Subject: Power factor unit for small workshops

Hello,

We look after the electrics of small joinery and metalworking shops. Their motors run at a power factor of about 0.75, and the supplier now charges for anything under 0.9. We need an automatic capacitor bank that hangs on the wall beside the main panel and corrects this by itself. We expect to sell 1,000 a year.

The supply is 240/415 V, 50 Hz, three phases and neutral, with fault currents up to 5 kA. Each phase carries 1 to 4 kW of motor load, seldom the same on all three, and it changes through the day. There are hardly any electronic drives. The incoming cables carry up to 80 A a phase, and we can't disconnect them to fit anything. The unit's own supply cable is 15 mm thick and comes from below.

Wall space is tight: 450 mm wide, 400 mm high and 150 mm off the wall, fixings included. One fitter hangs it alone, so 12 kg at most. He works on steps with nowhere to put loose panels down. With the unit open, he must not be able to touch live parts. Once it is isolated, everything inside must be under 50 V within a minute. Metal that can be touched must be earthed, at 0.1 ohm or less.

The rooms are dry but reach 35 °C, and nothing thicker than 1 mm may get in (IP4X). The part with the readout and controls must fit the standard 92 mm square instrument cut-out of IEC 61554, so that we can change it on site.

A switchboard builder will make it. Their press brake can't fold a flange shorter than 5.5 sheet thicknesses.

Regards

# The design

Positions are given across (x) and up (v) from the middle of the box, in mm.

**1. Correct each phase by itself**
- At 0.75, each kW of motor load draws 0.88 kvar. I aim for 0.95, which allows 0.33. A phase at 4 kW then needs 4 × 0.55 = 2.2 kvar, while one at 1 kW turns leading above 0.88 kvar.
- Three-phase steps put the same kvar on every phase and can't serve both. So each phase gets its own capacitors to neutral.
- Cans of 18, 36 and 75 µF give seven levels and 129 µF a phase: 240² × 314 × 129 × 10⁻⁶ = 2.33 kvar, or 7.0 kvar in all. The widest gap between levels is 21 µF, 0.38 kvar. Equal steps as fine as the smallest can would take 21 cans instead of nine.
- With hardly any drives on site, I leave out reactors. The 450 V cans also stand the 415 V of a lost neutral.

**2. Switch and protect the steps**
- Each phase draws 240 × 314 × 129 × 10⁻⁶ = 9.7 A. With 1.5 times in hand that is 14.6 A, so the breaker is a 16 A, 6 kA three-pole type. Every step has its own fuse.
- A discharged can closed straight onto the supply draws a surge that only the wiring limits. A first relay therefore charges it through 10 Ω, at most 275 × √2 / 10 = 39 A, and a second relay then bridges the resistor.
- Each can has a 330 kΩ discharge resistor. The largest falls from 389 V to 50 V in 0.33 × 75 × ln(389/50) = 51 s.
- Split-core sensors, 100 A : 1 V, clip round the incoming cables without disconnecting them.

**3. Stand the cans in two staggered rows**
- A single row needs 405 mm of diameters plus gaps. Even a 450 mm box then has no width left for terminals.
- Cans pointing forwards need 100 for the can, 13 for its tabs, 12 for a failing lid to rise, and 5 for a guard and its gap. With 12 for the studs, 9 for brackets and sheet and 6 for the controls, the front stands 157 mm off the wall, and live tabs face the fitter.
- Upright cans, the 60 mm ones behind and the 35 and 40 mm ones in front, fit a box 400 × 300 × 120. Breaker and terminals stand on the left, with the relay board above the cans.

**4. Carry everything on one chassis**
- The chassis is 1.9 mm galvanised steel, with a shelf folded forward for the cans. It is wired on the bench and lowered in whole.
- The cans weigh about 1.7 kg and put 0.93 N·m on the fold. Over 254 × 1.9² / 6 = 153 mm³ that is 6 MPa.
- Bare zinc and toothed washers earth the cans through their studs.
- The relay board stands 8.1 mm off the plate, on nylon spacers among the mains tracks.

**5. Make a frame that seals**
- The box is 1.21 mm steel, which contains a failing can and spreads heat. The back and sides are one folded sheet, and the top and bottom are welded in. Folding all four sides from one blank would save about 0.8 m of weld, but the last folds would need a sectional punch to get past the turned-in rims.
- The rim turns in 11 mm, then forward as a lip. The lip presses 1.5 mm into 5 mm of foam, a 30% squeeze. Four pillars stop the cover there, so tightening the screws can't crush the foam further.

**6. Keep the cover on the box**
- A loose cover would have to be put down, so it hangs on two lift-off hinges hidden between lip and skirt. Four M6 screws close it.
- The controller fills a 92.4 mm cut-out. Two spring clips hold it from behind, and it comes out forwards.

**7. Guard the open box**
- A clear 2 mm polycarbonate shield covers the relay board and lets only the breaker's nose through. It then steps forward over the cans' tabs, 24 mm above the nearest tips, and hangs down in front of them.
- Push-on receptacles are fully insulated, and the rail terminals have recessed screws.
- If the shield ended level with the cans' upper halves, 89 mm would stay open below it, and on the left a hand could reach up to the relay board's bare soldered joints. So it runs down to 5 mm from the bottom lip, and a 14 mm fold stiffens its foot. The terminals are then behind it too: the supply must have been off for a minute before it is unscrewed, since the cans keep the relay board's joints charged until then.
- On the right, a notch leaves 25 mm for the cover's earth lead. That is too narrow for a hand, and the relay board is 107 mm away, while a test finger reaches 80 mm.
- Unscrewed, the shield would be a loose panel. The fitter turns a cover screw halfway into the lower left pillar, frees the ribbon from its clamp and hangs the shield there, face to the wall. A 15 mm hole near its foot passes over the screw's 14 mm washer, which then keeps it on.

**8. Hang it and bring in the cables**
- Four joggled brackets take M8 anchors. The joggle leaves the bolt heads 0.7 mm off the wall.
- An M25 gland takes supply cables of 9 to 17 mm. An M20 gland takes the three sensor leads.

**Making, at 1,000 a year**
- Body, end panels: laser cut, folded, welded, powder coated. One bend radius; the shortest flange is 11 mm, against a limit of 6.7 mm.
- Cover: drawn, which closes its corners without welding. It needs round corners and a shallow skirt.
- Corner tabs: laser cut, with the pillars projection-welded on. A jig sets all four, and 8 mm cover holes take up what error is left.
- Wall brackets: progressive die, zinc plated.
- Chassis: turret punched and folded; raised collars give its M4 threads more depth.
- Shield: laser cut, bent hot, with rounded inside corners.
- Bezel, case lid, keys: injection moulded in flame-retardant PC-ABS, with draft and cored bosses.
- Panel clips: laser cut from stainless spring strip, bowed, tumbled.
- Foam, overlay, display pane: die cut.
- Rating and diagram plates: laser-cut aluminium, painted or printed.
- Circuit boards: etched, populated, tested.
- Bought: capacitors, breaker, rails, terminals, glands, hinges, display, switches, sensors, fasteners.

**Assembly**
1. Weld the chassis studs to the body and press in the clinch nuts, while the tabs don't yet cover them; weld in panels, tabs, hinge pins and earth studs; coat.
2. Rivet in the diagram plate; fit brackets and glands.
3. Build up the chassis: rails, terminals, breaker, relay board, shield posts, cans, wiring.
4. Lower it onto four studs, tighten, connect the earth.
5. Rivet the rating plate to the coated cover and stick in the foam; build the controller and clip it in.
6. Plug the ribbon into the relay board, screw on the shield, hang the open cover, connect ribbon and earth lead to it, test, close.

**Check against the brief**
- Power factor 0.9: met by calculation. At 4 kW a phase, 3.53 − 2.33 = 1.19 kvar remains, which is 0.96; at 1 kW two small steps' worth gives 0.97. Control behaviour to be tested.
- Fault current 5 kA: met from the breaker on, 6 kA. The terminals and short links ahead of it rely on the protection in the main panel. The buyer must still tell us which device that is, and the energy it lets through must be checked against the 2.5 mm² links.
- Sensors for 80 A, fitted without disconnecting: met, 100 A split-core.
- Supply cable 15 mm, from below: met.
- Size: met when closed; 401 wide over the rivet heads, 360 high over the brackets, 133 off the wall over the keys.
- Mass 12 kg: about 9.5 kg estimated, of which box, chassis and cans are 7.4; to be weighed.
- Nothing to put down: met. The cover stays on its hinges, and the shield hangs on a cover screw.
- No live part within reach: open from the front and from below until the shield's foot is fixed. Its upper right corner notch is only 50 mm in front of the relay board: if a test finger touches anything live there, the notch needs a guard. At the cans, which a finger can reach through the earth lead's notch, safety rests on the insulated receptacles. At the terminals, about 70 mm behind the 15 mm hole, it rests on the recessed screws.
- 50 V in a minute: met by calculation, 51 s. That leaves 18% for resistors and cans above their nominal values. After a lost neutral it is missed: from 415 × √2 = 587 V the largest can takes 61 s. Resistors of 270 kΩ would make that 50 s.
- Earthing 0.1 Ω: to be tested. The cover has its own flexible lead.
- 35 °C: to be tested, with the shield in place. An estimated 22 W over 0.29 m² at 5 W/m²K gives 15 K, so about 50 °C at the walls. The steps drop out at 60 °C on the relay board, where the air is warmer. How much warmer must be worked out before release; if it comes to 60 °C, the box must grow.
- IP4X: met at the keys, whose gap is 0.8 mm at most; the whole box to be tested.
- Cut-out: met, 92.4 mm.
- Flanges: met.

Weak spots:
- The cover has no stay. Past its 125° stop, a push of about 12 N at the edge is estimated to bend the sheet at the hinges. It needs a stay, which isn't in the model yet.
- The breaker can be reached only after four screws, so isolation is upstream.
- The shield's front edges press into the inner 1.9 mm of the foam.
- While it hangs, the shield covers the glands from the front.
- The shield is screwed on only in its upper half. A pull of 10 N at its foot is estimated to bend it forward by at least 22 mm. That could let a hand in, so the foot must get screws of its own.

design.py (build123d, millimetres) builds the pieces and their assembly, and ends with product, the parts list, where each made piece names the folder of its shop programs. Its other words: bodies: what moves as one, the first standing still; joins: how the copies of a body hold; joints: a tree, each at 0 in the pose drawn; after: joints that move first; holds_by: the pair that keeps a setting, or hand, or load; flexible: thin and springy; stops: copies that meet at the end of a range; order: each copy with the way it comes from, and how far; show: about six seconds of the product at work; stands: false if it is held, hung or bolted down; mounted: what a wall, door or bench holds; comes_out: pulls right out; yearly: how many are made in a year; spec: the ratings, loads, sizes and flows of such a product; turn: leaves its place by turning; tools: tool points with their payload; harnesses: wires and cables with their ends, holds and runs, cut to length. Part 1 of 2:

FILE: design.py
"""Wall-mounted automatic power factor capacitor bank: 7 kvar, 240/415 V, three steps a phase."""
import math

from build123d import *

# Places are (x, y, v): across from the middle, back from the cover's face, up from the middle.

# Enclosure
WIDTH, HEIGHT, DEPTH = 400, 300, 120
SHEET, BEND_R = 1.21, 1.2
SEAM = 0.2  # half the gap in the rim's mitres, drawn before the weld fills it
RIM, LIP_Y = 11, 4.7  # turned-in rim and sealing lip
COVER_W, COVER_H, SKIRT, CORNER_R, EDGE_R = 398, 298, 13, 6, 3.7
SCREW_INSET, COVER_HOLE, FIBRE_D, FIBRE_T = 21, 8, 14, 0.8
TAB, TAB_T, TAB_INSET, PILLAR, PILLAR_D = 28, 1.9, 3, 19, 11  # corner tabs
HINGE_Y, HINGE_V, HINGE_D, HINGE_PIN, KNUCKLE, COVER_SWING = 11, (-100, 100), 6.5, 4, 30, 125  # in the right-hand gutter
GASKET_W, GASKET_T = 9, 5
GLAND_Y, GLAND_PLAY, SUPPLY_X, SIGNAL_X = 85, 0.5, -150, -106
GLANDS = {25: SUPPLY_X, 20: SIGNAL_X}  # IEC 62444 M25 and M20 x 1.5
BODY_EARTH, BOND_EARTH, COVER_EARTH = (-158, 45), (178, 75), (174, -100)  # (x, y), (x, y) and (x, v)
EARTH_FLANGE, STUD_FLANGE, LUG_T, TOOTHED_T = 3, 0.8, 0.8, 0.8
SIDE_RIVET_Y, SIDE_RIVET_V, SIDE_RIVET_GRID, SIDE_RIVET_D, SIDE_HOLE = 64, 56.5, (68, 133), 2, 2.4
DIAGRAM_MARGIN = 5
LABEL_AT, LABEL_SIZE, LABEL_T, LABEL_RIVETS, LABEL_RIVET_D, LABEL_HOLE = (123, 73), (89, 45), 0.61, 79, 2.5, 2.9
CLINCH_M6, CLINCH_M3, CLEAR_M6, CLEAR_M3 = 8.7, 4.2, 6.6, 3.2

# Wall brackets, measured from the body's edge
BRACKET_W, BRACKET_T, BRACKET_REACH = 53, 2.28, 30
ANCHOR_D, ANCHOR_UP, SLOT_X, PRONG_R = 10, 18.5, 18, 3
BRACKET_FOOT, BOLT_DOWN, BOLT_PITCH = 26, 16, 22
JOGGLE, JOGGLE_R = 4, 2.28
BRACKET_X = (WIDTH - BRACKET_W) / 2 - 1.5
MIDDLE = BRACKET_REACH + HEIGHT / 2

# Controller; z is measured forward from the cover's face
PANEL_V, BEZEL, CUTOUT, CASE = 73, 96, 92.4, 91.6  # IEC 61554, 96 x 96
BEZEL_EDGE, BEZEL_HIGH, BEZEL_FLAT, WALL, DRAFT = 2.5, 5.5, 76, 2, 0.6
WINDOW_V, WINDOW, VIEW = 17.5, (70, 18), (65, 14)
PANE = (71, 22)
OVERLAY_V, OVERLAY, OVERLAY_T = -23, (72, 29), 0.25
KEY_V, KEY_X, KEY_D, KEY_HOLE, KEY_PROUD = -17.5, (-14, 0, 14), 9, 9.8, 0.8
KEY_TRAVEL, STEM_D, SWITCH_H, STEM_H = 0.25, 3.5, 3.5, 12
KEY_GAP, RIB_R, RIB_CRUSH = 0.5, 0.5, 0.1
CASE_DEEP, CASE_R, CASE_WALL, LID, LID_GAP, SPIGOT = 16, 4, 1.2, 91.2, 0.4, 88.8
PCB, PCB_T, PCB_Z, BOSS_GRID, BOSS_D = 86, 1.6, -8.5, (44, 78), 5.8
LCD_PCB, LCD_GRID, LCD_HOLE, LCD_GAP, LCD_PIN_1, PIN_PITCH = (80, 36), (75, 31), 2.9, 3, -32, 2.54  # 16 x 2 module
RIBBON_X, RIBBON_HATCH = 27, (14, 60)
CLIP_W, CLIP_T, CLIP_R, CLIP_SPAN, CLIP_FOOT, CLIP_CROWN = 12, 0.61, 2.5, 60, 4, 14  # panel clips
TONGUE, TONGUE_HEAD, CLIP_SLOT, CLIP_Y = (2.5, 8), (1.1, 10), [(8.4, 2), (10.6, 1.3)], 10

# Chassis and what it carries
PLATE_W, PLATE_TOP, PLATE_FOOT, PLATE_T, PLATE_R, NOTCH = 372, 136, -108, 1.9, 2, 20
PLATE_STUDS = (352, 204, 0, 4)  # across, up, and their middle
PLATE_GAP, COLLAR = 5, 1.5
SHELF_X, SHELF_V, SHELF_DEEP, CAN_HOLE = (-88, 166), -116, 98, 9
RAIL_X, RAIL_LENGTH, RAIL_SLOTS, RAIL_H, TERMINAL_V, BREAKER_V = -139, 90, 25, 7.5, -63, 55
POLE, BREAKER_H, BREAKER_X, BREAKER_PORT, TOGGLE_Z, TOGGLE_SWING = 18, 84, -148, 20, 64, 60
BLOCK, BLOCK_H, BLOCK_PORT, STOP_W = 6.2, 46, 16, 8
BRIDGE, BRIDGE_X, BRIDGE_V = (20, 4, 3.5), -103, (10, 92)  # cable tie bridges
RELAY_PCB, RELAY_PCB_T, RELAY_AT, STANDOFF = (254, 138), 2, (39, 67), 10
STEP_X, STEP_V = [-82 + 75 * phase + 21.5 * step for phase in range(3) for step in range(3)], -5  # on the board
LOGIC_HOLES, MAINS_HOLES = [[(-106, first), *[(x - 2.5, v) for x in STEP_X[1::3]]] for first, v in ((64, 64), (-36.5, -16))]
INPUT_AT, INPUT_PITCH, RELAY_RIBBON, SENSOR_PLUG = (-120, -49.5), 10, (61, 60.5), (-84, 62)  # on the board
PHASE_X, TAB_PITCH, TAB_FOOT = (-46, 38, 122), 16, 5
CANS = {"Small capacitor": (18, 35, 75, -21, 29),  # microfarads, diameter, length, x from its phase, y
        "Large capacitor": (75, 60, 100, 0, 79),
        "Medium capacitor": (36, 40, 100, 21, 29)}

SHIELD_W, SHIELD_T, SHIELD_R, SHIELD_TOP, SHIELD_EDGE, POST = 374, 2, 2, 138, 14, 60
SHIELD_STEP, APRON_Y, APRON_FOOT, BREAKER_WINDOW, SHIELD_HOLE = 23, 4.5, -134, (3 * POLE + 2, 46), 5.5
LEAD_NOTCH, HANG_AT, HANG_HOLE = (23, 84), (-152, -115), 15  # in the apron; the hole passes over a cover screw and its washer
POSTS = [(-179, 88), (-156, 126), (178, 36), (178, 88)]
RIBBON_W, RIBBON_T, HOLDER, SHIELD_HOLDER_X, COVER_HOLDER_X = 25.4, 0.95, (14, 32, 5), 140, 108

# Circuit. Three split-core sensors, 100 A : 1 V, are packed with the unit; their burdens are built in, so they may be left open
VOLTS, HERTZ = 240, 50  # phase to neutral
STEP_AMPS = [VOLTS * math.tau * HERTZ * uf / 1e6 for uf, *_ in CANS.values()]
RIBBON = ["CT1", "CT2", "CT3", "BIAS", "SENSE1", "SENSE2", "SENSE3", "SENSE0", "TEMP", "GND",
          "+5V", "+5V", "GND", "DATA0", "GND", "CLOCK", "GND", "LATCH", "GND", "BLANK"]

NUTS = {2.5: (5, 2), 6: (10, 5.2), 8: (13, 6.8), 20: (26, 6), 25: (32, 6)}  # across flats, height
PAN_HEADS = {2.5: (5, 2.1), 2.9: (5.5, 2.4), 3: (5.6, 2.4), 4: (8, 3.1), 6: (12, 4.6)}  # diameter, height

FLOOR_Y = DEPTH - SHEET
PLATE_Y = FLOOR_Y - PLATE_GAP - PLATE_T
RAIL_Y = PLATE_Y - RAIL_H
RELAY_Y = PLATE_Y + PLATE_T - STANDOFF
SHIELD_Y = PLATE_Y - POST - SHIELD_T
HINGE_X = COVER_W / 2 - SHEET - HINGE_D / 2
TAB_Y = SHEET + PILLAR + TAB_T
RIM_Y = TAB_Y - TAB_T - SHEET
SIDE_DEEP, OUTER_R = DEPTH - RIM_Y, BEND_R + SHEET
LID_Y = CASE_DEEP + LID_GAP + WALL
INSIDE_Z, SLOT_Z = BEZEL_HIGH - WALL, CLIP_SLOT[0][1] - CLIP_Y
BLOCK_X = [RAIL_X + (i - 5) * BLOCK for i in range(11)]  # PE, L1, L2, L3, N, six sensor ways
SENSOR_X = (BLOCK_X[5] + BLOCK_X[10]) / 2
CORNERS = [(-1, -1, 0), (1, -1, 90), (1, 1, 180), (-1, 1, 270)]  # side, side, turn that points inward
ON = (Align.CENTER, Align.CENTER, Align.MIN)
UNDER = (Align.CENTER, Align.CENTER, Align.MAX)


def grid(across, up, x=0, v=0):
    return [(x + i * across / 2, v + j * up / 2) for i, j, _ in CORNERS]


COVER_SCREWS = grid(WIDTH - 2 * SCREW_INSET, HEIGHT - 2 * SCREW_INSET)
BRACKET_BOLTS = [(x + s * BOLT_PITCH / 2, v) for x, v in grid(2 * BRACKET_X, HEIGHT - 2 * BOLT_DOWN) for s in (-1, 1)]
LABEL_HOLES = [(LABEL_AT[0] + s * LABEL_RIVETS / 2, LABEL_AT[1]) for s in (-1, 1)]
SIDE_RIVETS = grid(*SIDE_RIVET_GRID, SIDE_RIVET_Y, SIDE_RIVET_V)
RAIL_SCREWS = [(RAIL_X + s * RAIL_SLOTS, v) for v in (TERMINAL_V, BREAKER_V) for s in (-1, 1)]
STANDOFFS, NYLON_SPACERS = [[(RELAY_AT[0] + x, RELAY_AT[1] + v) for x, v in holes] for holes in (LOGIC_HOLES, MAINS_HOLES)]
CAN_PLACES = {name: [(x + dx, y) for x in PHASE_X] for name, (*_, dx, y) in CANS.items()}


def bent_section(middle_line, thickness, radius):
    with BuildSketch() as section:
        with BuildLine():
            FilletPolyline(*middle_line, radius=radius + thickness / 2)
        trace(line_width=thickness)
    return section.sketch


def box_side(length, end_inset, *start):
    """A wall on x = 0, with rim and lip mitred at both ends; start is how its middle line begins, (x, z)."""
    half = SHEET / 2
    section = bent_section([*start, (half, SIDE_DEEP - half), (RIM - half, SIDE_DEEP - half), (RIM - half, DEPTH - LIP_Y)], SHEET, BEND_R)
    mitre = [(-1, end_inset), (OUTER_R, end_inset), (OUTER_R, OUTER_R + SEAM), (RIM - OUTER_R, RIM - OUTER_R + SEAM),
             (RIM - OUTER_R, RIM + SEAM), (RIM + 1, RIM + SEAM)]
    with BuildPart() as side:
        extrude(Plane.XZ * section, length, both=True)
        with BuildSketch():
            Polygon(*[(x, inset - length / 2) for x, inset in mitre], *[(x, length / 2 - inset) for x, inset in mitre[::-1]], align=None)
        extrude(amount=DEPTH, mode=Mode.INTERSECT)
    return side.part


def make_body():
    """Back and both side walls, folded from one sheet."""
    side = box_side(HEIGHT, 0, (2 * OUTER_R, SHEET / 2), (SHEET / 2, SHEET / 2))
    with BuildPart() as body:
        with Locations((-WIDTH / 2, 0)):
            add(side)
        mirror(about=Plane.YZ)
        Box(WIDTH - 2 * OUTER_R, HEIGHT, SHEET, align=ON)
        with Locations(*BRACKET_BOLTS):
            Hole(CLINCH_M6 / 2, SHEET)
        with BuildSketch(Plane.YZ.offset(-WIDTH / 2)):
            with Locations(*[(v, DEPTH - y) for y, v in SIDE_RIVETS]):
                Circle(SIDE_HOLE / 2)
        extrude(amount=SHEET, mode=Mode.SUBTRACT)
    return body.part


def make_top_panel():
    """Welded flush into the body's end."""
    side = box_side(WIDTH, SHEET, (SHEET / 2, SHEET))
    with BuildPart() as panel:
        add(side)
        chamfer(panel.edges().filter_by(Axis.X).group_by(Axis.Z)[0], BEND_R)
        with Locations((0, 0, SIDE_DEEP)), GridLocations(0, WIDTH, 1, 2):  # clears the bends of the body's rim
            Box(2 * OUTER_R, 2 * (OUTER_R + SEAM), 2 * OUTER_R, mode=Mode.SUBTRACT)
    return panel.part


def make_bottom_panel():
    plain = make_top_panel()
    with BuildPart() as panel:
        add(plain)
        for d, x in GLANDS.items():
            with Locations(Plane.YZ), Locations((-x, DEPTH - GLAND_Y)):
                Hole((d + GLAND_PLAY) / 2)
    return panel.part


def cover_form(inset, depth=SKIRT):
    """The cover's outside, or with an inset its inside, as a solid behind z = 0."""
    with BuildPart() as form:
        with BuildSketch(Plane.XY.offset(-inset)):
            RectangleRounded(COVER_W - 2 * inset, COVER_H - 2 * inset, CORNER_R - inset)
        extrude(amount=-depth)
        fillet(form.edges().group_by(Axis.Z)[-1], EDGE_R - inset)
    return form.part


def make_cover():
    outside, inside = cover_form(0), cover_form(SHEET)
    with BuildPart() as cover:
        add(outside)
        add(inside, mode=Mode.SUBTRACT)
        with BuildSketch():
            with Locations((0, PANEL_V)):
                Rectangle(CUTOUT, CUTOUT)
            with Locations(*COVER_SCREWS):
                Circle(COVER_HOLE / 2)
            with Locations(*LABEL_HOLES):
                Circle(LABEL_HOLE / 2)
        extrude(amount=-SHEET, mode=Mode.SUBTRACT)
    return cover.part


def make_corner_tab():
    """Welded under the rim, in a jig that holds all four pillars; each takes a cover screw and limits the gasket's squeeze."""
    with BuildPart() as tab:
        with BuildSketch():
            with Locations((TAB_INSET - SCREW_INSET, TAB_INSET - SCREW_INSET)):
                RectangleRounded(TAB, TAB, 3, align=Align.MIN)
            Circle(CLEAR_M6 / 2, mode=Mode.SUBTRACT)
        extrude(amount=TAB_T)
    return tab.part


def make_gasket():
    across, up = WIDTH - 2 * RIM + SHEET, HEIGHT - 2 * RIM + SHEET  # the lip's middle
    with BuildPart() as gasket:
        with BuildSketch():
            RectangleRounded(across + GASKET_W, up + GASKET_W, 5)
            RectangleRounded(across - GASKET_W, up - GASKET_W, 3, mode=Mode.SUBTRACT)
        extrude(amount=GASKET_T)
    return gasket.part


def bracket_outline(stretch=0):
    """The bracket seen from the front; stretch lengthens it at the joggle, for the flat blank."""
    with BuildSketch() as outline:
        with Locations((0, -BRACKET_FOOT)):
            Rectangle(BRACKET_W, BRACKET_FOOT + BRACKET_REACH + stretch, align=(Align.CENTER, Align.MIN))
        with Locations(*[(s * BRACKET_W / 2, ANCHOR_UP + stretch) for s in (-1, 1)]):
            SlotCenterToCenter(BRACKET_W - 2 * SLOT_X, ANCHOR_D, mode=Mode.SUBTRACT)
        fillet(outline.vertices().filter_by(lambda p: abs(p.X) > SLOT_X + 1), PRONG_R)
        with Locations((0, ANCHOR_UP + stretch)):
            Circle(ANCHOR_D / 2, mode=Mode.SUBTRACT)  # M8 wall anchor
        with Locations(*[(s * BOLT_PITCH / 2, -BOLT_DOWN) for s in (-1, 1)]):
            Circle(CLEAR_M6 / 2, mode=Mode.SUBTRACT)
    return outline.sketch


def make_wall_bracket():
    """The joggle keeps the bolt heads off the wall."""
    low, high = BRACKET_T / 2, BRACKET_T / 2 + JOGGLE
    section = bent_section([(-BRACKET_FOOT, low), (0, low), (JOGGLE, high), (BRACKET_REACH, high)], BRACKET_T, JOGGLE_R)
    outline = bracket_outline()
    with BuildPart() as bracket:
        extrude(Plane.YZ * section, BRACKET_W, both=True)
        extrude(outline, JOGGLE + BRACKET_T, mode=Mode.INTERSECT)
    return bracket.part


def make_rating_plate():
    with BuildPart() as plate:
        with BuildSketch():
            RectangleRounded(*LABEL_SIZE, 1)
            with GridLocations(LABEL_RIVETS, 0, 2, 1):
                Circle(LABEL_HOLE / 2, mode=Mode.SUBTRACT)
        extrude(amount=LABEL_T)
    return plate.part


def make_diagram_plate():
    """Inside the left wall; it carries the connection diagram and the fuse ratings."""
    with BuildPart() as plate:
        with BuildSketch():
            RectangleRounded(*[s + 2 * DIAGRAM_MARGIN for s in SIDE_RIVET_GRID], 3)
            with Locations(*grid(*SIDE_RIVET_GRID)):
                Circle(SIDE_HOLE / 2, mode=Mode.SUBTRACT)
        extrude(amount=LABEL_T)
    return plate.part


def make_chassis():
    """Mounting plate, face on z = 0, with the capacitor shelf folded forward."""
    half, (long, wide, high) = PLATE_T / 2, BRIDGE
    shelf = bent_section([(PLATE_FOOT, -half), (SHELF_V - half, -half), (SHELF_V - half, SHELF_DEEP)], PLATE_T, PLATE_R)
    hump = [(-long / 2, 0), (high - long / 2, high), (long / 2 - high, high), (long / 2, 0)]
    with BuildPart() as chassis:
        with BuildSketch():
            with Locations((0, PLATE_FOOT)):
                Rectangle(PLATE_W, PLATE_TOP - PLATE_FOOT, align=(Align.CENTER, Align.MIN))
            with Locations((-PLATE_W / 2, PLATE_TOP), (PLATE_W / 2, PLATE_TOP)):  # past the corner tabs
                Rectangle(2 * NOTCH, 2 * NOTCH, mode=Mode.SUBTRACT)
            with Locations(*grid(*PLATE_STUDS)):
                Circle(CLEAR_M6 / 2, mode=Mode.SUBTRACT)
            with Locations(*STANDOFFS):
                Circle(CLINCH_M3 / 2, mode=Mode.SUBTRACT)
            with Locations(*[(BRIDGE_X, v) for v in BRIDGE_V]):
                Rectangle(wide, long, mode=Mode.SUBTRACT)
        extrude(amount=-PLATE_T)
        with BuildSketch(Plane.YZ.offset(BRIDGE_X)):
            with Locations(*[(v, 0) for v in BRIDGE_V]):
                Polygon(*[(v, z - PLATE_T) for v, z in hump], *hump[::-1], align=None)
        extrude(amount=wide / 2, both=True)
        extrude(Plane.YZ.offset(SHELF_X[0]) * shelf, SHELF_X[1] - SHELF_X[0], dir=(1, 0, 0))
        with BuildSketch(Plane.XZ.offset(-SHELF_V)):
            with Locations(*[(x, PLATE_Y - y) for places in CAN_PLACES.values() for x, y in places]):
                Circle(CAN_HOLE / 2)
        extrude(amount=PLATE_T, mode=Mode.SUBTRACT)
        with Locations(*RAIL_SCREWS, *POSTS):  # collars, tapped M4
            Cylinder((4 + PLATE_T) / 2, PLATE_T + COLLAR, align=UNDER)
            Hole(4 / 2)
        with Locations(*NYLON_SPACERS):
            Hole(3 / 2)  # tapped M3
    return chassis.part


def make_touch_shield():
    """Keeps fingers and the ribbon off all that is live while the cover is open; z = 0 is the panel's face."""
    half = SHIELD_T / 2
    top, step, apron, foot = SHIELD_TOP - half, SHIELD_STEP - half, SHIELD_Y - APRON_Y - half, APRON_FOOT + half
    section = bent_section([(top, -SHIELD_EDGE), (top, -half), (step, -half), (step, apron), (foot, apron), (foot, apron + half - SHIELD_EDGE)], SHIELD_T, SHIELD_R)
    with BuildPart() as shield:
        extrude(Plane.YZ * section, SHIELD_W / 2, both=True)
        with BuildSketch():
            with Locations((-SHIELD_W / 2, SHIELD_TOP), (SHIELD_W / 2, SHIELD_TOP)):  # past the corner tabs
                RectangleRounded(2 * NOTCH, 2 * NOTCH, SHIELD_R)
            with Locations((BREAKER_X, BREAKER_V)):
                RectangleRounded(*BREAKER_WINDOW, 1)  # DIN 43880
            with Locations(*POSTS):
                Circle(SHIELD_HOLE / 2)
        extrude(amount=-SHIELD_EDGE, mode=Mode.SUBTRACT)
        with BuildSketch():
            with Locations((-SHIELD_W / 2, APRON_FOOT)):  # past the corner pillar
                RectangleRounded(2 * NOTCH, 2 * NOTCH, SHIELD_R)
            with Locations((SHIELD_W / 2, APRON_FOOT)):  # past the cover's earth stud and lead
                RectangleRounded(2 * LEAD_NOTCH[0], 2 * LEAD_NOTCH[1], SHIELD_R)
            with Locations(HANG_AT):
                Circle(HANG_HOLE / 2)
        extrude(amount=SHIELD_Y, mode=Mode.SUBTRACT)
    return shield.part


def bezel_room():
    """The hollow behind the bezel's face."""
    with BuildPart() as room:
        with BuildSketch(Plane.XY.offset(-CASE_DEEP)):
            RectangleRounded(CASE - 2 * CASE_WALL, CASE - 2 * CASE_WALL, CASE_R - CASE_WALL)
        extrude(amount=CASE_DEEP + INSIDE_Z, taper=DRAFT)
        fillet(room.edges().group_by(Axis.Z)[-1], WALL)
    return room.part


def boss(high, root=0.8):
    """A drafted pillar with a rounded root, standing on z = 0 and sunk a little into its wall."""
    foot = BOSS_D / 2 + 0.15
    with BuildPart() as pillar:
        with BuildSketch(Plane.XZ):
            with BuildLine():
                side = Polyline((foot + root, 0), (foot + root, -0.3), (0, -0.3), (0, high), (BOSS_D / 2, high), (foot, root))
                RadiusArc(side @ 0, side @ 1, root)
            make_face()
        revolve()
    return pillar.part


def make_bezel():
    """Front and side walls of the controller's housing."""
    room, post = bezel_room(), boss(INSIDE_Z - PCB_Z)
    with BuildPart() as bezel:
        for plane, mode in ((Plane.XZ, Mode.ADD), (Plane.YZ, Mode.INTERSECT)):  # four edges curve in to a flat face
            with BuildSketch(plane):
                with BuildLine():
                    edge = Polyline((0, 0), (BEZEL / 2, 0), (BEZEL / 2 - 0.05, BEZEL_EDGE))
                    face = Line((0, BEZEL_HIGH), (BEZEL_FLAT / 2, BEZEL_HIGH))
                    TangentArc(face @ 1, edge @ 1, tangent=(1, 0))
                    mirror(about=Plane.YZ)
                make_face()
            extrude(amount=BEZEL, both=True, mode=mode)
        with BuildSketch():
            RectangleRounded(CASE, CASE, CASE_R)
        extrude(amount=-CASE_DEEP, taper=DRAFT)
        add(room, mode=Mode.SUBTRACT)
        with Locations(*[(x, v, INSIDE_Z) for x, v in grid(*BOSS_GRID)]):
            add(post, rotation=(180, 0, 0))
            Cone(1.25, 1.12, INSIDE_Z - PCB_Z, align=UNDER, mode=Mode.SUBTRACT)  # pilot for a 2.9 tapping screw
        for z, size in ((INSIDE_Z, VIEW), (BEZEL_HIGH, WINDOW)):
            with BuildSketch(Plane.XY.offset(z)):
                with Locations((0, WINDOW_V)):
                    Rectangle(*size)
        loft(ruled=True, mode=Mode.SUBTRACT)
        with Locations((0, OVERLAY_V, BEZEL_HIGH)):
            Box(OVERLAY[0] + 0.4, OVERLAY[1] + 0.4, OVERLAY_T, align=UNDER, mode=Mode.SUBTRACT)
        with Locations(*[(x, KEY_V) for x in KEY_X]):
            Hole(KEY_HOLE / 2)
        with Locations((0, 0, SLOT_Z)), GridLocations(CASE, 0, 2, 1):  # T-slots for the panel clips' tongues
            for size in CLIP_SLOT:
                Box(2 * WALL, *size, align=UNDER, mode=Mode.SUBTRACT)
    return bezel.part


def make_case_lid():
    """A spigot centres it; it stands just off the case's rim, so that its four pillars always press the controller board onto the bezel's bosses."""
    high = CASE_DEEP + LID_GAP + PCB_Z - PCB_T
    pillar = boss(high)
    with BuildPart() as lid:
        with BuildSketch():
            RectangleRounded(LID, LID, CASE_R)
        extrude(amount=-WALL, taper=DRAFT)
        with BuildSketch():
            with Locations((RIBBON_X, 0)):
                RectangleRounded(*RIBBON_HATCH, 1)
        extrude(amount=-WALL, taper=DRAFT, mode=Mode.SUBTRACT)
        with BuildSketch():
            RectangleRounded(SPIGOT, SPIGOT, CASE_R)
            RectangleRounded(SPIGOT - 2 * CASE_WALL, SPIGOT - 2 * CASE_WALL, CASE_R - CASE_WALL, mode=Mode.SUBTRACT)
        extrude(amount=WALL, taper=DRAFT)
        with Locations(*grid(*BOSS_GRID)):
            add(pillar)
        with Locations(*[(x, v, high) for x, v in grid(*BOSS_GRID)]):
            Cone(CLEAR_M3 / 2, CLEAR_M3 / 2 + 0.1, high + WALL, align=UNDER, mode=Mode.SUBTRACT)
    return lid.part


def make_panel_clip():
    """A bow spring: its feet stand on the cover, and its tongue draws the case's side wall back with 35 N.
    Pressed 0.8 further, the tongue's head passes the wide part of its slot; it springs back and locks behind the narrow part."""
    low, high = CLIP_T / 2, CLIP_Y - SHEET - CLIP_T / 2
    half = [(CLIP_CROWN / 2, high), (CLIP_SPAN / 2 - CLIP_FOOT, low), (CLIP_SPAN / 2, low)]
    section = bent_section([(-v, z) for v, z in half[::-1]] + half, CLIP_T, CLIP_R)
    with BuildPart() as clip:
        extrude(Plane.YZ * section, CLIP_W, dir=(-1, 0, 0))
        for size in (TONGUE, TONGUE_HEAD):
            with Locations((TONGUE[0] - size[0] / 2, 0, high)):
                Box(*size, CLIP_T)
    return clip.part


def make_key():
    """Three crush ribs grip the switch's stem; z = 0 is the face of the flange that keeps it behind the bezel."""
    with BuildPart() as key:
        Cone(KEY_D / 2 + 0.05, KEY_D / 2, KEY_GAP + WALL + KEY_PROUD, align=ON)
        fillet(key.edges().sort_by(Axis.Z)[-1], 0.5)
        Cylinder(KEY_D / 2 + 1.2, 1.2, align=UNDER)
        Cone(3, 3.1, 3, align=UNDER)
        with BuildSketch(Plane.XY.offset(KEY_GAP)):
            Circle(STEM_D / 2 + 0.1)
            with PolarLocations(STEM_D / 2 - RIB_CRUSH + RIB_R, 3):
                Circle(RIB_R, mode=Mode.SUBTRACT)
        extrude(amount=-3 - KEY_GAP, mode=Mode.SUBTRACT)
    return key.part


def make_overlay():
    with BuildPart() as overlay:
        with BuildSketch():
            RectangleRounded(*OVERLAY, 0.5)
            with Locations(*[(x, KEY_V - OVERLAY_V) for x in KEY_X]):
                Circle(KEY_HOLE / 2 + 0.15, mode=Mode.SUBTRACT)
        extrude(amount=OVERLAY_T)
    return overlay.part


def make_pane():
    with BuildPart() as pane:
        with BuildSketch():
            RectangleRounded(*PANE, 1)
        extrude(amount=OVERLAY_T)
    return pane.part


def make_controller_board():
    with BuildPart() as board:
        with BuildSketch():
            Rectangle(PCB, PCB)
            with Locations(*grid(*BOSS_GRID)):
                Circle(CLEAR_M3 / 2, mode=Mode.SUBTRACT)
            with Locations(*grid(*LCD_GRID, v=WINDOW_V)):
                Circle(LCD_HOLE / 2, mode=Mode.SUBTRACT)
        extrude(amount=PCB_T)
    return board.part


def make_relay_board():
    with BuildPart() as board:
        with BuildSketch():
            Rectangle(*RELAY_PCB)
            with Locations(*LOGIC_HOLES, *MAINS_HOLES):
                Circle(CLEAR_M3 / 2, mode=Mode.SUBTRACT)
        extrude(amount=RELAY_PCB_T)
    return board.part


# Bought parts

def make_display():
    """Stands on its pin header; z = 0 is the controller board."""
    with BuildPart() as display:
        with BuildSketch(Plane.XY.offset(LCD_GAP)):
            Rectangle(*LCD_PCB)
            with Locations(*grid(*LCD_GRID)):
                Circle(LCD_HOLE / 2, mode=Mode.SUBTRACT)
        extrude(amount=PCB_T)
        with Locations((0, 0, LCD_GAP + PCB_T)):
            Box(71, 24, 7, align=ON)
        with Locations((LCD_PIN_1 + 7.5 * PIN_PITCH, LCD_GRID[1] / 2)):
            Box(16 * PIN_PITCH, PIN_PITCH, LCD_GAP, align=ON)
    return display.part


def make_switch():
    with BuildPart() as switch:
        Box(6, 6, SWITCH_H, align=ON)
        with Locations((0, 0, SWITCH_H)):
            Hole(STEM_D / 2 + 0.05, 2 + KEY_TRAVEL)
    return switch.part


def make_switch_stem():
    with BuildPart() as stem:
        with Locations((0, 0, STEM_H)):
            Cylinder(STEM_D / 2, STEM_H - SWITCH_H + 2, align=UNDER)
    return stem.part


def make_capacitor(name):
    _, diameter, length, *_ = CANS[name]
    with BuildPart() as can:
        Cylinder(diameter / 2, length, align=ON)
        fillet(can.edges().sort_by(Axis.Z)[0], 2)
        Cylinder(8 / 2, 12, align=UNDER)  # M8 base stud
        with Locations((0, 0, length)):
            Cylinder(diameter / 2 + 0.75, 3, align=UNDER)  # seam of the lid
            with GridLocations(TAB_PITCH, 0, 2, 1):
                Cylinder(5.5, TAB_FOOT, align=ON)
                Box(0.8, 6.3, TAB_FOOT + 8, align=ON)  # IEC 61210 tab
    return can.part


def make_rail():
    """IEC 60715 top hat 35 x 7.5; z = 0 is the lips' front face."""
    half = [(13.5, -RAIL_H), (13.5, -1), (17.5, -1), (17.5, 0), (12.5, 0), (12.5, 1 - RAIL_H)]
    with BuildPart() as rail:
        with BuildSketch(Plane.YZ):
            Polygon(*half, *[(-v, z) for v, z in half[::-1]], align=None)
        extrude(amount=RAIL_LENGTH / 2, both=True)
        with BuildSketch():
            with GridLocations(RAIL_SLOTS, 0, 3, 1):
                SlotOverall(15, 5.3)
        extrude(amount=-RAIL_H, mode=Mode.SUBTRACT)
    return rail.part


def rail_device(width, half):
    """A body on an IEC 60715 foot, hook above and catch below; half is the upper half of its side view, (v, z)."""
    foot = [(-17.7, -5), (-16.3, -2), (-16.3, -1.2), (-17.7, -1.2), (-17.7, 0), (17.5, 0), (17.5, -1.2), (15.5, -1.2), (15.5, -5)]
    with BuildPart() as device:
        with BuildSketch(Plane.YZ):
            Polygon(*foot, *half, *[(-v, z) for v, z in half[::-1]], align=None)
        extrude(amount=width / 2, both=True)
    return device.part


def make_breaker():
    end = BREAKER_H / 2
    case = rail_device(3 * POLE, [(end, -5), (end, 44), (22.5, 44), (22.5, 68)])  # DIN 43880
    with BuildPart() as breaker:
        add(case)
        with Locations((0, 0, TOGGLE_Z)):
            Box(3 * POLE - 5.8, 20, 14, mode=Mode.SUBTRACT)
            Cylinder(1.55, 3 * POLE - 2, rotation=(0, 90, 0), mode=Mode.SUBTRACT)
        with Locations((0, 0, 44)), GridLocations(POLE, BREAKER_H - 18, 3, 2):
            Hole(3.5, 6)  # clamp screws
        with Locations((0, 0, BREAKER_PORT)), GridLocations(POLE, BREAKER_H, 3, 2):
            Box(8, 20, 8, mode=Mode.SUBTRACT)  # wire mouths
    return breaker.part


def make_breaker_toggle():
    with BuildPart() as toggle:
        with BuildSketch(Plane.YZ):
            Circle(6)
            Rectangle(4, 15, rotation=-TOGGLE_SWING / 2, align=(Align.CENTER, Align.MIN))
        extrude(amount=1.5 * POLE - 3, both=True)
        Cylinder(1.5, 3 * POLE - 2.2, rotation=(0, 90, 0))
    return toggle.part


def make_terminal(ways):
    end = BLOCK_H / 2
    case = rail_device(ways * BLOCK, [(end, -5), (end, 24), (13, 40)])
    with BuildPart() as terminal:
        add(case)
        with Locations((0, 0, 40)), GridLocations(BLOCK, 18, ways, 2):
            Hole(2.2, 10)  # clamp screws
        with Locations((0, 0, BLOCK_PORT)), GridLocations(BLOCK, BLOCK_H, ways, 2):
            Box(4.6, 20, 6, mode=Mode.SUBTRACT)  # wire mouths
    return terminal.part


def make_end_stop():
    case = rail_device(STOP_W, [(22, -5), (22, 16), (10, 28)])
    with BuildPart() as stop:
        add(case)
        with Locations((0, 0, 28)):
            Hole(2.5, 8)  # clamp screw
    return stop.part


def make_gland(d, bore, cables=1):
    with BuildPart() as gland:
        Cylinder(d / 2, 9, align=UNDER)
        Cylinder(d / 2 + 1, 25, align=ON)
        fillet(gland.edges().sort_by(Axis.Z)[-1], 4)
        for z, high in ((0, 4), (8, 11)):
            with BuildSketch(Plane.XY.offset(z)):
                RegularPolygon(d / 2 + 2, 6, major_radius=False)
            extrude(amount=high)
        with PolarLocations(0.75 * bore * (cables > 1), cables):
            Hole(bore / 2)
    return gland.part


def make_hinge_pin():
    """The lower half of a hinge; its foot stands on the sealing lip, clear of the swinging skirt. The open cover lifts off its pins."""
    with BuildPart() as pin:
        Cylinder(HINGE_D / 2 - 0.5, KNUCKLE, align=UNDER)
        Box(HINGE_X - (WIDTH / 2 - RIM + SHEET), 2.5, KNUCKLE, align=Align.MAX)
        Cylinder(HINGE_PIN / 2 - 0.05, 12, align=ON)
        chamfer(pin.edges().sort_by(Axis.Z)[-1], 0.8)
    return pin.part


def make_hex_spacer(d, flats, length):
    with BuildPart() as spacer:
        with BuildSketch():
            RegularPolygon(flats / 2, 6, major_radius=False, rotation=30)
        extrude(amount=length)
        Cylinder(d / 2, 6, align=UNDER)
        with Locations((0, 0, length)):
            Hole(d / 2, 2 * d)
    return spacer.part


def make_ribbon_holder():
    with BuildPart() as holder:
        Box(*HOLDER)
        Box(HOLDER[0], RIBBON_W + 0.6, RIBBON_T, mode=Mode.SUBTRACT)
    return holder.part


def make_pan_screw(d, length):
    head, high = PAN_HEADS[d]
    with BuildPart() as screw:
        with BuildSketch(Plane.XZ):
            with BuildLine():
                side = Polyline((0.25 * head, high), (0, high), (0, -length), (0.4 * d, -length), (d / 2, 0.1 * d - length),
                                (d / 2, 0), (head / 2, 0), (head / 2, 0.4 * high))
                RadiusArc(side @ 0, side @ 1, 0.35 * head)
            make_face()
        revolve()
        with BuildSketch(Plane.XZ, Plane.YZ):  # cross recess
            Polygon((-0.28 * head, high), (0, 0.2 * high), (0.28 * head, high), align=None)
        extrude(amount=d / 10, both=True, mode=Mode.SUBTRACT)
    return screw.part


def make_bracket_screw():
    with BuildPart() as screw:
        with BuildSketch(Plane.XZ):
            with BuildLine():
                side = Polyline((2.5, 3.3), (0, 3.3), (0, -8), (3, -8), (3, 0), (5.25, 0), (5.25, 0.5))
                RadiusArc(side @ 0, side @ 1, 5.5)
            make_face()
        revolve()
        with BuildSketch(Plane.XY.offset(3.3)):
            RegularPolygon(2, 6, major_radius=False)
        extrude(amount=-2.1, mode=Mode.SUBTRACT)
    return screw.part


def make_nut(d):
    flats, high = NUTS[d]
    with BuildPart() as nut:
        with BuildSketch():
            RegularPolygon(flats / 2, 6, major_radius=False)
            Circle(d / 2, mode=Mode.SUBTRACT)
        extrude(amount=high)
    return nut.part


def make_ring(bore, outside, high):
    with BuildPart() as ring:
        Cylinder(outside / 2, high, align=ON)
        Hole(bore / 2)
    return ring.part


def make_clinch_nut():
    with BuildPart() as nut:
        Cylinder(11 / 2, 4, align=ON)
        Cylinder(CLINCH_M6 / 2, 0.9, align=UNDER)
        Hole(6 / 2)
    return nut.part


def make_stud(flange_d, flange):
    with BuildPart() as stud:
        Cylinder(6 / 2, 16, align=ON)
        Cylinder(flange_d / 2, flange, align=ON)
    return stud.part


def make_rivet(d, grip):
    with BuildPart() as rivet:
        with BuildSketch(Plane.XZ):
            with BuildLine():
                shank = Polyline((0.875 * d, 0), (d / 2, 0), (d / 2, -grip), (0.875 * d, -grip))
                axis = Line((0, 0.6 * d), (0, -grip - 0.6 * d))
                for end in (0, 1):
                    TangentArc(axis @ end, shank @ end, tangent=(1, 0))
            make_face()
        revolve()
    return rivet.part


# Assembly

FRONT, BACK, UP, DOWN, LEFT, RIGHT = (0, -1, 0), (0, 1, 0), (0, 0, 1), (0, 0, -1), (-1, 0, 0), (1, 0, 0)
BOTTOM = -HEIGHT / 2


def at(x, y, v):
    return (x, y, MIDDLE + v)


def facing(way, x, y, v, turn=0):
    """Puts a piece at (x, y, v) with its z along way; on upright faces its y points up."""
    across = {BACK: LEFT, LEFT: FRONT, RIGHT: BACK}.get(way, RIGHT)
    return Location(Plane(at(x, y, v), across, way)) * Rot(0, 0, turn)


def on_earth_studs(up):
    """Places along the main earth stud, and the two studs of the cover's bond."""
    return [*[facing(UP, x, y, BOTTOM + SHEET + up) for x, y in (BODY_EARTH, BOND_EARTH)],
            facing(BACK, COVER_EARTH[0], SHEET + up, COVER_EARTH[1])]

HOLDERS = [(SHIELD_HOLDER_X, SHIELD_Y - HOLDER[2] / 2, PANEL_V), (COVER_HOLDER_X, SHEET + HOLDER[2] / 2, PANEL_V)]


if __name__ == "__main__":
    tab, bracket, key, rail = make_corner_tab(), make_wall_bracket(), make_key(), make_rail()
    terminal, end_stop, earth_stud = make_terminal(1), make_end_stop(), make_stud(13, EARTH_FLANGE)
    nut_m6, toothed_m6 = make_nut(6), make_ring(6.4, 11, TOOTHED_T)
    small, large, medium = map(make_capacitor, CANS)
    can_places = [place for places in CAN_PLACES.values() for place in places]
    stop_places = [(x + s * (width + STOP_W) / 2, v) for x, v, width in ((RAIL_X, TERMINAL_V, 11 * BLOCK), (BREAKER_X, BREAKER_V, 3 * POLE)) for s in (-1, 1)]
    display_places = grid(*LCD_GRID, v=PANEL_V + WINDOW_V)
    assembly = Compound(children=[
        facing(FRONT, 0, DEPTH, 0) * make_body(),  # Body-1
        facing(FRONT, 0, DEPTH, -BOTTOM, -90) * make_top_panel(),  # Top panel-1
        facing(FRONT, 0, DEPTH, BOTTOM, 90) * make_bottom_panel(),  # Bottom panel-1
        *[facing(FRONT, x, TAB_Y, v, turn) * tab for (x, v), (*_, turn) in zip(COVER_SCREWS, CORNERS)],  # Corner tab
        *[facing(BACK, x, SHEET, v) * make_ring(6, PILLAR_D, PILLAR) for x, v in COVER_SCREWS],  # Corner pillar
        *[facing(UP, HINGE_X, HINGE_Y, v) * make_hinge_pin() for v in HINGE_V],  # Hinge pin
        *[facing(UP, HINGE_X, HINGE_Y, v) * make_ring(HINGE_PIN, HINGE_D, KNUCKLE) for v in HINGE_V],  # Hinge socket
        *[facing(FRONT, x, FLOOR_Y, v) * make_clinch_nut() for x, v in BRACKET_BOLTS],  # Clinch nut
        *[facing(FRONT, x, FLOOR_Y, v) * make_stud(7.5, STUD_FLANGE) for x, v in grid(*PLATE_STUDS)],  # Chassis stud
        *[facing(BACK, x, DEPTH, v, 180 * (v < 0)) * bracket for x, v in grid(2 * BRACKET_X, HEIGHT)],  # Wall bracket
        *[facing(BACK, x, DEPTH + BRACKET_T, v) * make_bracket_screw() for x, v in BRACKET_BOLTS],  # Bracket screw
        facing(RIGHT, SHEET - WIDTH / 2, SIDE_RIVET_Y, SIDE_RIVET_V) * make_diagram_plate(),  # Diagram plate-1
        *[facing(LEFT, -WIDTH / 2, y, v) * make_rivet(SIDE_RIVET_D, SHEET + LABEL_T) for y, v in SIDE_RIVETS],  # Side rivet
        facing(DOWN, SUPPLY_X, GLAND_Y, BOTTOM) * make_gland(25, 17),  # Supply gland-1
        facing(DOWN, SIGNAL_X, GLAND_Y, BOTTOM) * make_gland(20, 4, cables=3),  # Sensor gland-1
        facing(UP, SUPPLY_X, GLAND_Y, BOTTOM + SHEET) * make_nut(25),  # Supply gland nut-1
        facing(UP, SIGNAL_X, GLAND_Y, BOTTOM + SHEET) * make_nut(20),  # Sensor gland nut-1
        *[place * earth_stud for place in on_earth_studs(0)],  # Earth stud
        *[place * toothed_m6 for place in on_earth_studs(EARTH_FLANGE + LUG_T)],  # Earth washer
        *[place * nut_m6 for place in on_earth_studs(EARTH_FLANGE + LUG_T + TOOTHED_T)],  # Earth nut
        *[facing(FRONT, x, FLOOR_Y, v) * make_ring(8.2, 15, PLATE_GAP) for x, v in grid(*PLATE_STUDS)],  # Chassis spacer
        facing(FRONT, 0, PLATE_Y, 0) * make_chassis(),  # Chassis-1
        *[facing(FRONT, x, PLATE_Y, v) * toothed_m6 for x, v in grid(*PLATE_STUDS)],  # Chassis washer
        *[facing(FRONT, x, PLATE_Y - TOOTHED_T, v) * nut_m6 for x, v in grid(*PLATE_STUDS)],  # Chassis nut
        *[facing(FRONT, RAIL_X, RAIL_Y, v) * rail for v in (TERMINAL_V, BREAKER_V)],  # Rail
        *[facing(FRONT, x, PLATE_Y - 1, v) * make_pan_screw(4, 6) for x, v in RAIL_SCREWS],  # Rail screw
        facing(FRONT, BREAKER_X, RAIL_Y, BREAKER_V) * make_breaker(),  # Breaker-1
        facing(FRONT, BREAKER_X, RAIL_Y - TOGGLE_Z, BREAKER_V) * make_breaker_toggle(),  # Breaker toggle-1
        facing(FRONT, BLOCK_X[0], RAIL_Y, TERMINAL_V) * terminal,  # Earth terminal-1
        *[facing(FRONT, x, RAIL_Y, TERMINAL_V) * terminal for x in BLOCK_X[1:4]],  # Phase terminal
        facing(FRONT, BLOCK_X[4], RAIL_Y, TERMINAL_V) * terminal,  # Neutral terminal-1
        facing(FRONT, SENSOR_X, RAIL_Y, TERMINAL_V) * make_terminal(6),  # Sensor terminals-1
        *[facing(FRONT, x, RAIL_Y, v) * end_stop for x, v in stop_places],  # End stop
        *[facing(FRONT, x, PLATE_Y + PLATE_T, v) * make_ring(3, CLINCH_M3, STANDOFF) for x, v in STANDOFFS],  # Standoff
        *[facing(FRONT, x, PLATE_Y, v) * make_hex_spacer(3, 5.5, STANDOFF - PLATE_T) for x, v in NYLON_SPACERS],  # Nylon spacer
        facing(FRONT, RELAY_AT[0], RELAY_Y, RELAY_AT[1]) * make_relay_board(),  # Relay board-1
        *[facing(FRONT, x, RELAY_Y - RELAY_PCB_T, v) * make_pan_screw(3, 8) for x, v in STANDOFFS],  # Board screw
        *[facing(FRONT, x, RELAY_Y - RELAY_PCB_T, v) * make_pan_screw(3, 6) for x, v in NYLON_SPACERS],  # Nylon screw
        *[facing(UP, x, y, SHELF_V) * small for x, y in CAN_PLACES["Small capacitor"]],  # Small capacitor
        *[facing(UP, x, y, SHELF_V) * large for x, y in CAN_PLACES["Large capacitor"]],  # Large capacitor
        *[facing(UP, x, y, SHELF_V) * medium for x, y in CAN_PLACES["Medium capacitor"]],  # Medium capacitor
        *[facing(DOWN, x, y, SHELF_V - PLATE_T) * make_ring(8.4, 15, TOOTHED_T) for x, y in can_places],  # Can washer
        *[facing(DOWN, x, y, SHELF_V - PLATE_T - TOOTHED_T) * make_nut(8) for x, y in can_places],  # Can nut
        *[facing(FRONT, x, PLATE_Y, v) * make_hex_spacer(4, 7, POST) for x, v in POSTS],  # Shield post
        facing(FRONT, 0, SHIELD_Y, 0) * make_touch_shield(),  # Touch shield-1
        *[facing(FRONT, x, SHIELD_Y, v) * make_ring(4.3, 12, 1) for x, v in POSTS],  # Shield washer
        *[facing(FRONT, x, SHIELD_Y - 1, v) * make_pan_screw(4, 10) for x, v in POSTS],  # Shield screw
        *[facing(FRONT, *place) * make_ribbon_holder() for place in HOLDERS],  # Ribbon holder
        facing(FRONT, 0, 0, 0) * make_cover(),  # Cover-1
        facing(BACK, 0, SHEET, 0) * make_gasket(),  # Gasket-1
        facing(FRONT, LABEL_AT[0], 0, LABEL_AT[1]) * make_rating_plate(),  # Rating plate-1
        *[facing(FRONT, x, -LABEL_T, v) * make_rivet(LABEL_RIVET_D, SHEET + LABEL_T) for x, v in LABEL_HOLES],  # Plate rivet
        *[facing(FRONT, x, 0, v) * make_ring(6.2, FIBRE_D, FIBRE_T) for x, v in COVER_SCREWS],  # Fibre washer
        *[facing(FRONT, x, -FIBRE_T, v) * make_pan_screw(6, 12) for x, v in COVER_SCREWS],  # Cover screw
        facing(FRONT, 0, 0, PANEL_V) * make_bezel(),  # Bezel-1
        facing(FRONT, 0, OVERLAY_T - BEZEL_HIGH, PANEL_V + OVERLAY_V) * make_overlay(),  # Overlay-1
        facing(BACK, 0, -INSIDE_Z, PANEL_V + WINDOW_V) * make_pane(),  # Pane-1
        facing(BACK, 0, -PCB_Z, PANEL_V) * make_controller_board(),  # Controller board-1
        facing(FRONT, 0, -PCB_Z, PANEL_V + WINDOW_V) * make_display(),  # Display-1
        *[facing(FRONT, x, -PCB_Z, v) * make_ring(2.7, 5, LCD_GAP) for x, v in display_places],  # Module spacer
        *[facing(FRONT, x, -PCB_Z - LCD_GAP - PCB_T, v) * make_pan_screw(2.5, 10) for x, v in display_places],  # Module screw
        *[facing(BACK, x, PCB_T - PCB_Z, v) * make_nut(2.5) for x, v in display_places],  # Module nut
        *[facing(FRONT, x, -PCB_Z, PANEL_V + KEY_V) * make_switch() for x in KEY_X],  # Switch
        *[facing(FRONT, x, -PCB_Z, PANEL_V + KEY_V) * make_switch_stem() for x in KEY_X],  # Switch stem
        *[facing(FRONT, x, KEY_GAP - INSIDE_Z, PANEL_V + KEY_V) * key for x in KEY_X],  # Key
        facing(FRONT, 0, LID_Y - WALL, PANEL_V) * make_case_lid(),  # Case lid-1
        *[facing(BACK, x, LID_Y, v) * make_pan_screw(2.9, 19) for x, v in grid(*BOSS_GRID, v=PANEL_V)],  # Case screw
        *[facing(BACK, s * CASE / 2, SHEET, PANEL_V, 90 - 90 * s) * make_panel_clip() for s in (-1, 1)],  # Panel clip
    ])


def copies(name, count):
    return [f"{name}-{i + 1}" for i in range(count)]


def put(names, way, travel=30):
    return {"put": names, "from": way, "travel": travel}


def made(folder, material, finish):
    return {"folder": folder, "material": material, "finish": finish}


def bought(name, material, finish, grams, *threads):
    return {"bought": name, "material": material, "finish": finish, "grams": grams, "threads": threads}


def thread(male, d, pitch, start, end):
    return {"male": male, "d": d, "pitch": pitch, "from": [0, 0, start], "to": [0, 0, end]}


# Wiring

PHASES = {"L1": "brown", "L2": "black", "L3": "grey"}
PHASE_AMPS = round(sum(STEP_AMPS), 1)


def on_board(reference, **more):
    return {"board": "Relay board-1", "ref": reference, **more}


def on_terminal(copy, x):
    return {"on": copy, "by": "ferrule", "at": at(x, RAIL_Y - BLOCK_PORT, TERMINAL_V + BLOCK_H / 2), "out": UP, "row": RIGHT, "pitch": BLOCK}


def on_breaker(pole, side):
    return {"on": "Breaker-1", "by": "ferrule", "out": (0, 0, side),
            "at": at(BREAKER_X + (pole - 2) * POLE, RAIL_Y - BREAKER_PORT, BREAKER_V + side * BREAKER_H / 2)}


def on_body_stud(copy, place, out):
    return {"on": copy, "by": "ring M6", "at": at(*place, BOTTOM + SHEET + EARTH_FLANGE), "out": out, "row": UP}


def lead(name, a, b, way, *wires, after="@chassis"):
    """Wires of 2.5 mm2 from end a to end b; each is (net, pin at a, pin at b, colour, amps)."""
    return {"name": name, "after": after, "ends": {"a": a, "b": b}, "runs": [["a", *way, "b"]],
            "wires": [[net, f"a.{i}", f"b.{j}", f"2.5 mm2 {colour} 600 V", amps] for net, i, j, colour, amps in wires]}


LINK_LENGTHS = (45, 47, 52)
STEP_LENGTHS = (120, 85, 110)  # slack lets a failing can's lid rise
harnesses = []
for pole, (net, colour) in enumerate(PHASES.items(), 1):
    harnesses.append(lead(f"{net} link", on_terminal(f"Phase terminal-{pole}", BLOCK_X[pole]), on_breaker(pole, -1), [LINK_LENGTHS[pole - 1]],
                          (net, 1, 1, colour, PHASE_AMPS)))
    for step, (name, (_, _, length, *_)) in enumerate(CANS.items()):
        n, amps = 3 * pole - 2 + step, round(STEP_AMPS[step], 1)
        tabs = {"on": f"{name}-{pole}", "by": "spade 6.3", "at": at(*CAN_PLACES[name][pole - 1], SHELF_V + length + TAB_FOOT),
                "out": UP, "row": LEFT, "pitch": TAB_PITCH}  # fully insulated receptacles
        harnesses.append(lead(f"Step {n}", on_board(f"J{n}", out=FRONT), tabs, [STEP_LENGTHS[step], at(RELAY_AT[0] + STEP_X[n - 1], 66, 45)],
                              ("N", 1, 1, "blue", amps), (f"CAP{n}", 2, 2, colour, amps)))
harnesses += [
    {"name": "Feed", "after": "@chassis",
     "ends": {"breaker": on_breaker(2, 1) | {"row": RIGHT, "pitch": POLE}, "neutral": on_terminal("Neutral terminal-1", BLOCK_X[4]), "board": on_board("J10", out=LEFT)},
     "runs": [{"via": ["breaker", 186, at(-127, 75, 128), at(-106, 66, 100), at(-106, 66, 45), "board"], "cover": "ties"}, ["neutral", 90, at(-125, 96, -18), "board"]],
     "wires": [["N", "neutral.1", "board.1", "2.5 mm2 blue 600 V", PHASE_AMPS],
               *[[net, f"breaker.{i}", f"board.{i + 1}", f"2.5 mm2 {colour} 600 V", PHASE_AMPS] for i, (net, colour) in enumerate(PHASES.items(), 1)]]},
    lead("Body earth", on_terminal("Earth terminal-1", BLOCK_X[0]), on_body_stud("Earth stud-1", BODY_EARTH, LEFT), [170, at(-181, 85, -22), at(-192, 78, -40), at(-190, 50, -120)],
         ("PE", 1, 1, "green-yellow", 0), after="Chassis nut-1"),
    lead("Cover earth", on_body_stud("Earth stud-2", BOND_EARTH, FRONT),
         {"on": "Earth stud-3", "by": "ring M6", "at": at(COVER_EARTH[0], SHEET + EARTH_FLANGE, COVER_EARTH[1]), "out": UP, "row": BACK},
         [160, at(178, 50, -120), at(178, 50, -80), at(176, 28, -58)], ("PE", 1, 1, "green-yellow flex", 0), after="Chassis nut-1"),
    {"name": "Sensors", "after": "@chassis",
     "ends": {"terminals": on_terminal("Sensor terminals-1", SENSOR_X), "board": on_board("J12")},
     "holds": {f"tie {i}": {"tie": "Chassis-1", "at": at(BRIDGE_X, PLATE_Y - BRIDGE[2] - 1.7, v), "along": UP} for i, v in enumerate(BRIDGE_V, 1)},
     "runs": [{"via": ["terminals", 60, "tie 1", 95, at(BRIDGE_X, 92, BREAKER_V), "tie 2", 120, at(-95, 85, 125), at(-65, 68, 130), "board"], "cover": "twisted"}],
     "wires": [["BIAS" if pin % 2 == 0 else f"CT{(pin + 1) // 2}", f"terminals.{pin}", f"board.{pin}", f"AWG22 {('white', 'orange')[pin % 2]} PTFE 600 V", 0.01]
               for pin in range(1, 7)]},
    {"name": "Ribbon", "after": "Chassis nut-1",
     "ends": {"relays": on_board("J11", exit=UP), "controller": {"board": "Controller board-1", "ref": "J1", "exit": RIGHT}},
     "holds": {f"holder {i}": {"by": f"Ribbon holder-{i}", "at": at(*place), "along": RIGHT, "row": UP} for i, place in enumerate(HOLDERS, 1)},
     "runs": [{"via": ["relays", 161, *[at(RELAY_AT[0] + RELAY_RIBBON[0], y, v) for y, v in ((90, 142), (47, 142), (47, PANEL_V))], "holder 1"], "dressed": True},
              ["holder 1", 160, at(188, 28, PANEL_V), "holder 2", 85, "controller"]],
     "cables": [{"kind": "ribbon 20-way", "from": "relays", "to": "controller", "amps": 0.1}]},
]

LIGHT_GREY = "#dcdddb paint"  # RAL 7035
BREAKER = "miniature circuit breaker 3-pole C16 415 V 6 kA"
SWITCH = "tactile switch 6x6x12, 2.5 N, 12 V 50 mA"
UNSCREWED = {f"screw {i}": 11 * 360 for i in (1, 2, 3, 4)}
HINGE_LINE = {"at": at(HINGE_X, HINGE_Y, 0), "axis": UP}
ON_COVER = {"Cover": 1, "Gasket": 1, "Rating plate": 1, "Plate rivet": 2, "Bezel": 1, "Overlay": 1, "Pane": 1, "Controller board": 1, "Display": 1,
            "Module spacer": 4, "Module screw": 4, "Module nut": 4, "Switch": 3, "Case lid": 1, "Case screw": 4, "Panel clip": 2, "Hinge socket": 2}
RAIL_BLOCKS = ["Earth terminal-1", *copies("Phase terminal", 3), "Neutral terminal-1", "Sensor terminals-1"]

product = {
    "name": "Wall-mounted power factor capacitor bank",
    "yearly": 1000,
    "pieces": {
        "Body": made("body", "steel DC01", LIGHT_GREY),
        "Top panel": made("top_panel", "steel DC01", LIGHT_GREY),
        "Bottom panel": made("bottom_panel", "steel DC01", LIGHT_GREY),
        "Cover": made("cover", "steel DC01", LIGHT_GREY),
        "Corner tab": made("corner_tab", "steel DC01", LIGHT_GREY),
        "Wall bracket": made("wall_bracket", "steel DC01", "zinc steel"),
        "Chassis": made("chassis", "galvanised steel DX51D", "zinc steel"),
        "Gasket": made("gasket", "foam", "black rubber"),
        "Touch shield": made("touch_shield", "PC V0", "clear"),
        "Diagram plate": made("diagram_plate", "aluminium 5052-H32", "aluminium"),
        "Rating plate": made("rating_plate", "aluminium 5052-H32", "#77797e paint"),
        "Bezel": made("bezel", "PC-ABS V0", "black plastic"),
        "Case lid": made("case_lid", "PC-ABS V0", "black plastic"),
        "Key": made("key", "PC-ABS V0", "black plastic"),
        "Panel clip": made("panel_clip", "stainless spring steel 301", "stainless steel") | {"flexible": True},
        "Pane": made("pane", "PET", "clear"),
        "Overlay": made("overlay", "PET", "#b9bcc6 plastic"),
        "Controller board": made("controller_board", "FR4", "green plastic"),
        "Relay board": made("relay_board", "FR4", "green plastic"),
        **{name: bought(f"self-healing film capacitor {uf} uF 450 V AC, can {d} x {length}, overpressure disconnector, 330k discharge resistor, loss {0.2 + uf / 150:.1f} W",
                        "aluminium", "aluminium", 20 + 4 * uf, thread(True, 8, 1.25, 0, -12)) for name, (uf, d, length, *_) in CANS.items()},
        "Breaker": bought(BREAKER, "PA6 V0", "white plastic", 330),
        "Breaker toggle": bought(BREAKER, "PA6 V0", "black plastic", 8),
        "Rail": bought("DIN rail 35 x 7.5 slotted, 90 long", "steel", "zinc steel", 30),
        "Earth terminal": bought("DIN rail earth terminal block 4 mm2", "PA6 V0", "#8db92e plastic", 20),  # its metal foot earths rail and chassis
        "Phase terminal": bought("DIN rail terminal block 4 mm2 800 V 32 A", "PA6 V0", "grey plastic", 9),
        "Neutral terminal": bought("DIN rail terminal block 4 mm2 800 V 32 A, blue", "PA6 V0", "blue plastic", 9),
        "Sensor terminals": bought("DIN rail terminal block 6-way 4 mm2", "PA6 V0", "orange plastic", 54),
        "End stop": bought("DIN rail screw end clamp", "PA6 V0", "dark grey plastic", 10),
        "Display": bought("LCD display module 16 x 2 with LED backlight and pin header, 5 V 0.1 W", "glass", "#3f7010 plastic", 32),
        "Switch": bought(SWITCH, "PA6", "black plastic", 0.3),
        "Switch stem": bought(SWITCH, "PA6", "black plastic", 0.1),
        "Supply gland": bought("cable gland M25 x 1.5, for a cable of 9 to 17", "PA6", "grey plastic", 16, thread(True, 25, 1.5, 0, -9)),
        "Sensor gland": bought("cable gland M20 x 1.5, with a seal for three cables of 3 to 4", "PA6", "grey plastic", 10, thread(True, 20, 1.5, 0, -9)),
        "Supply gland nut": bought("gland lock nut M25 x 1.5", "PA6", "grey plastic", 3, thread(False, 25, 1.5, 0, 6)),
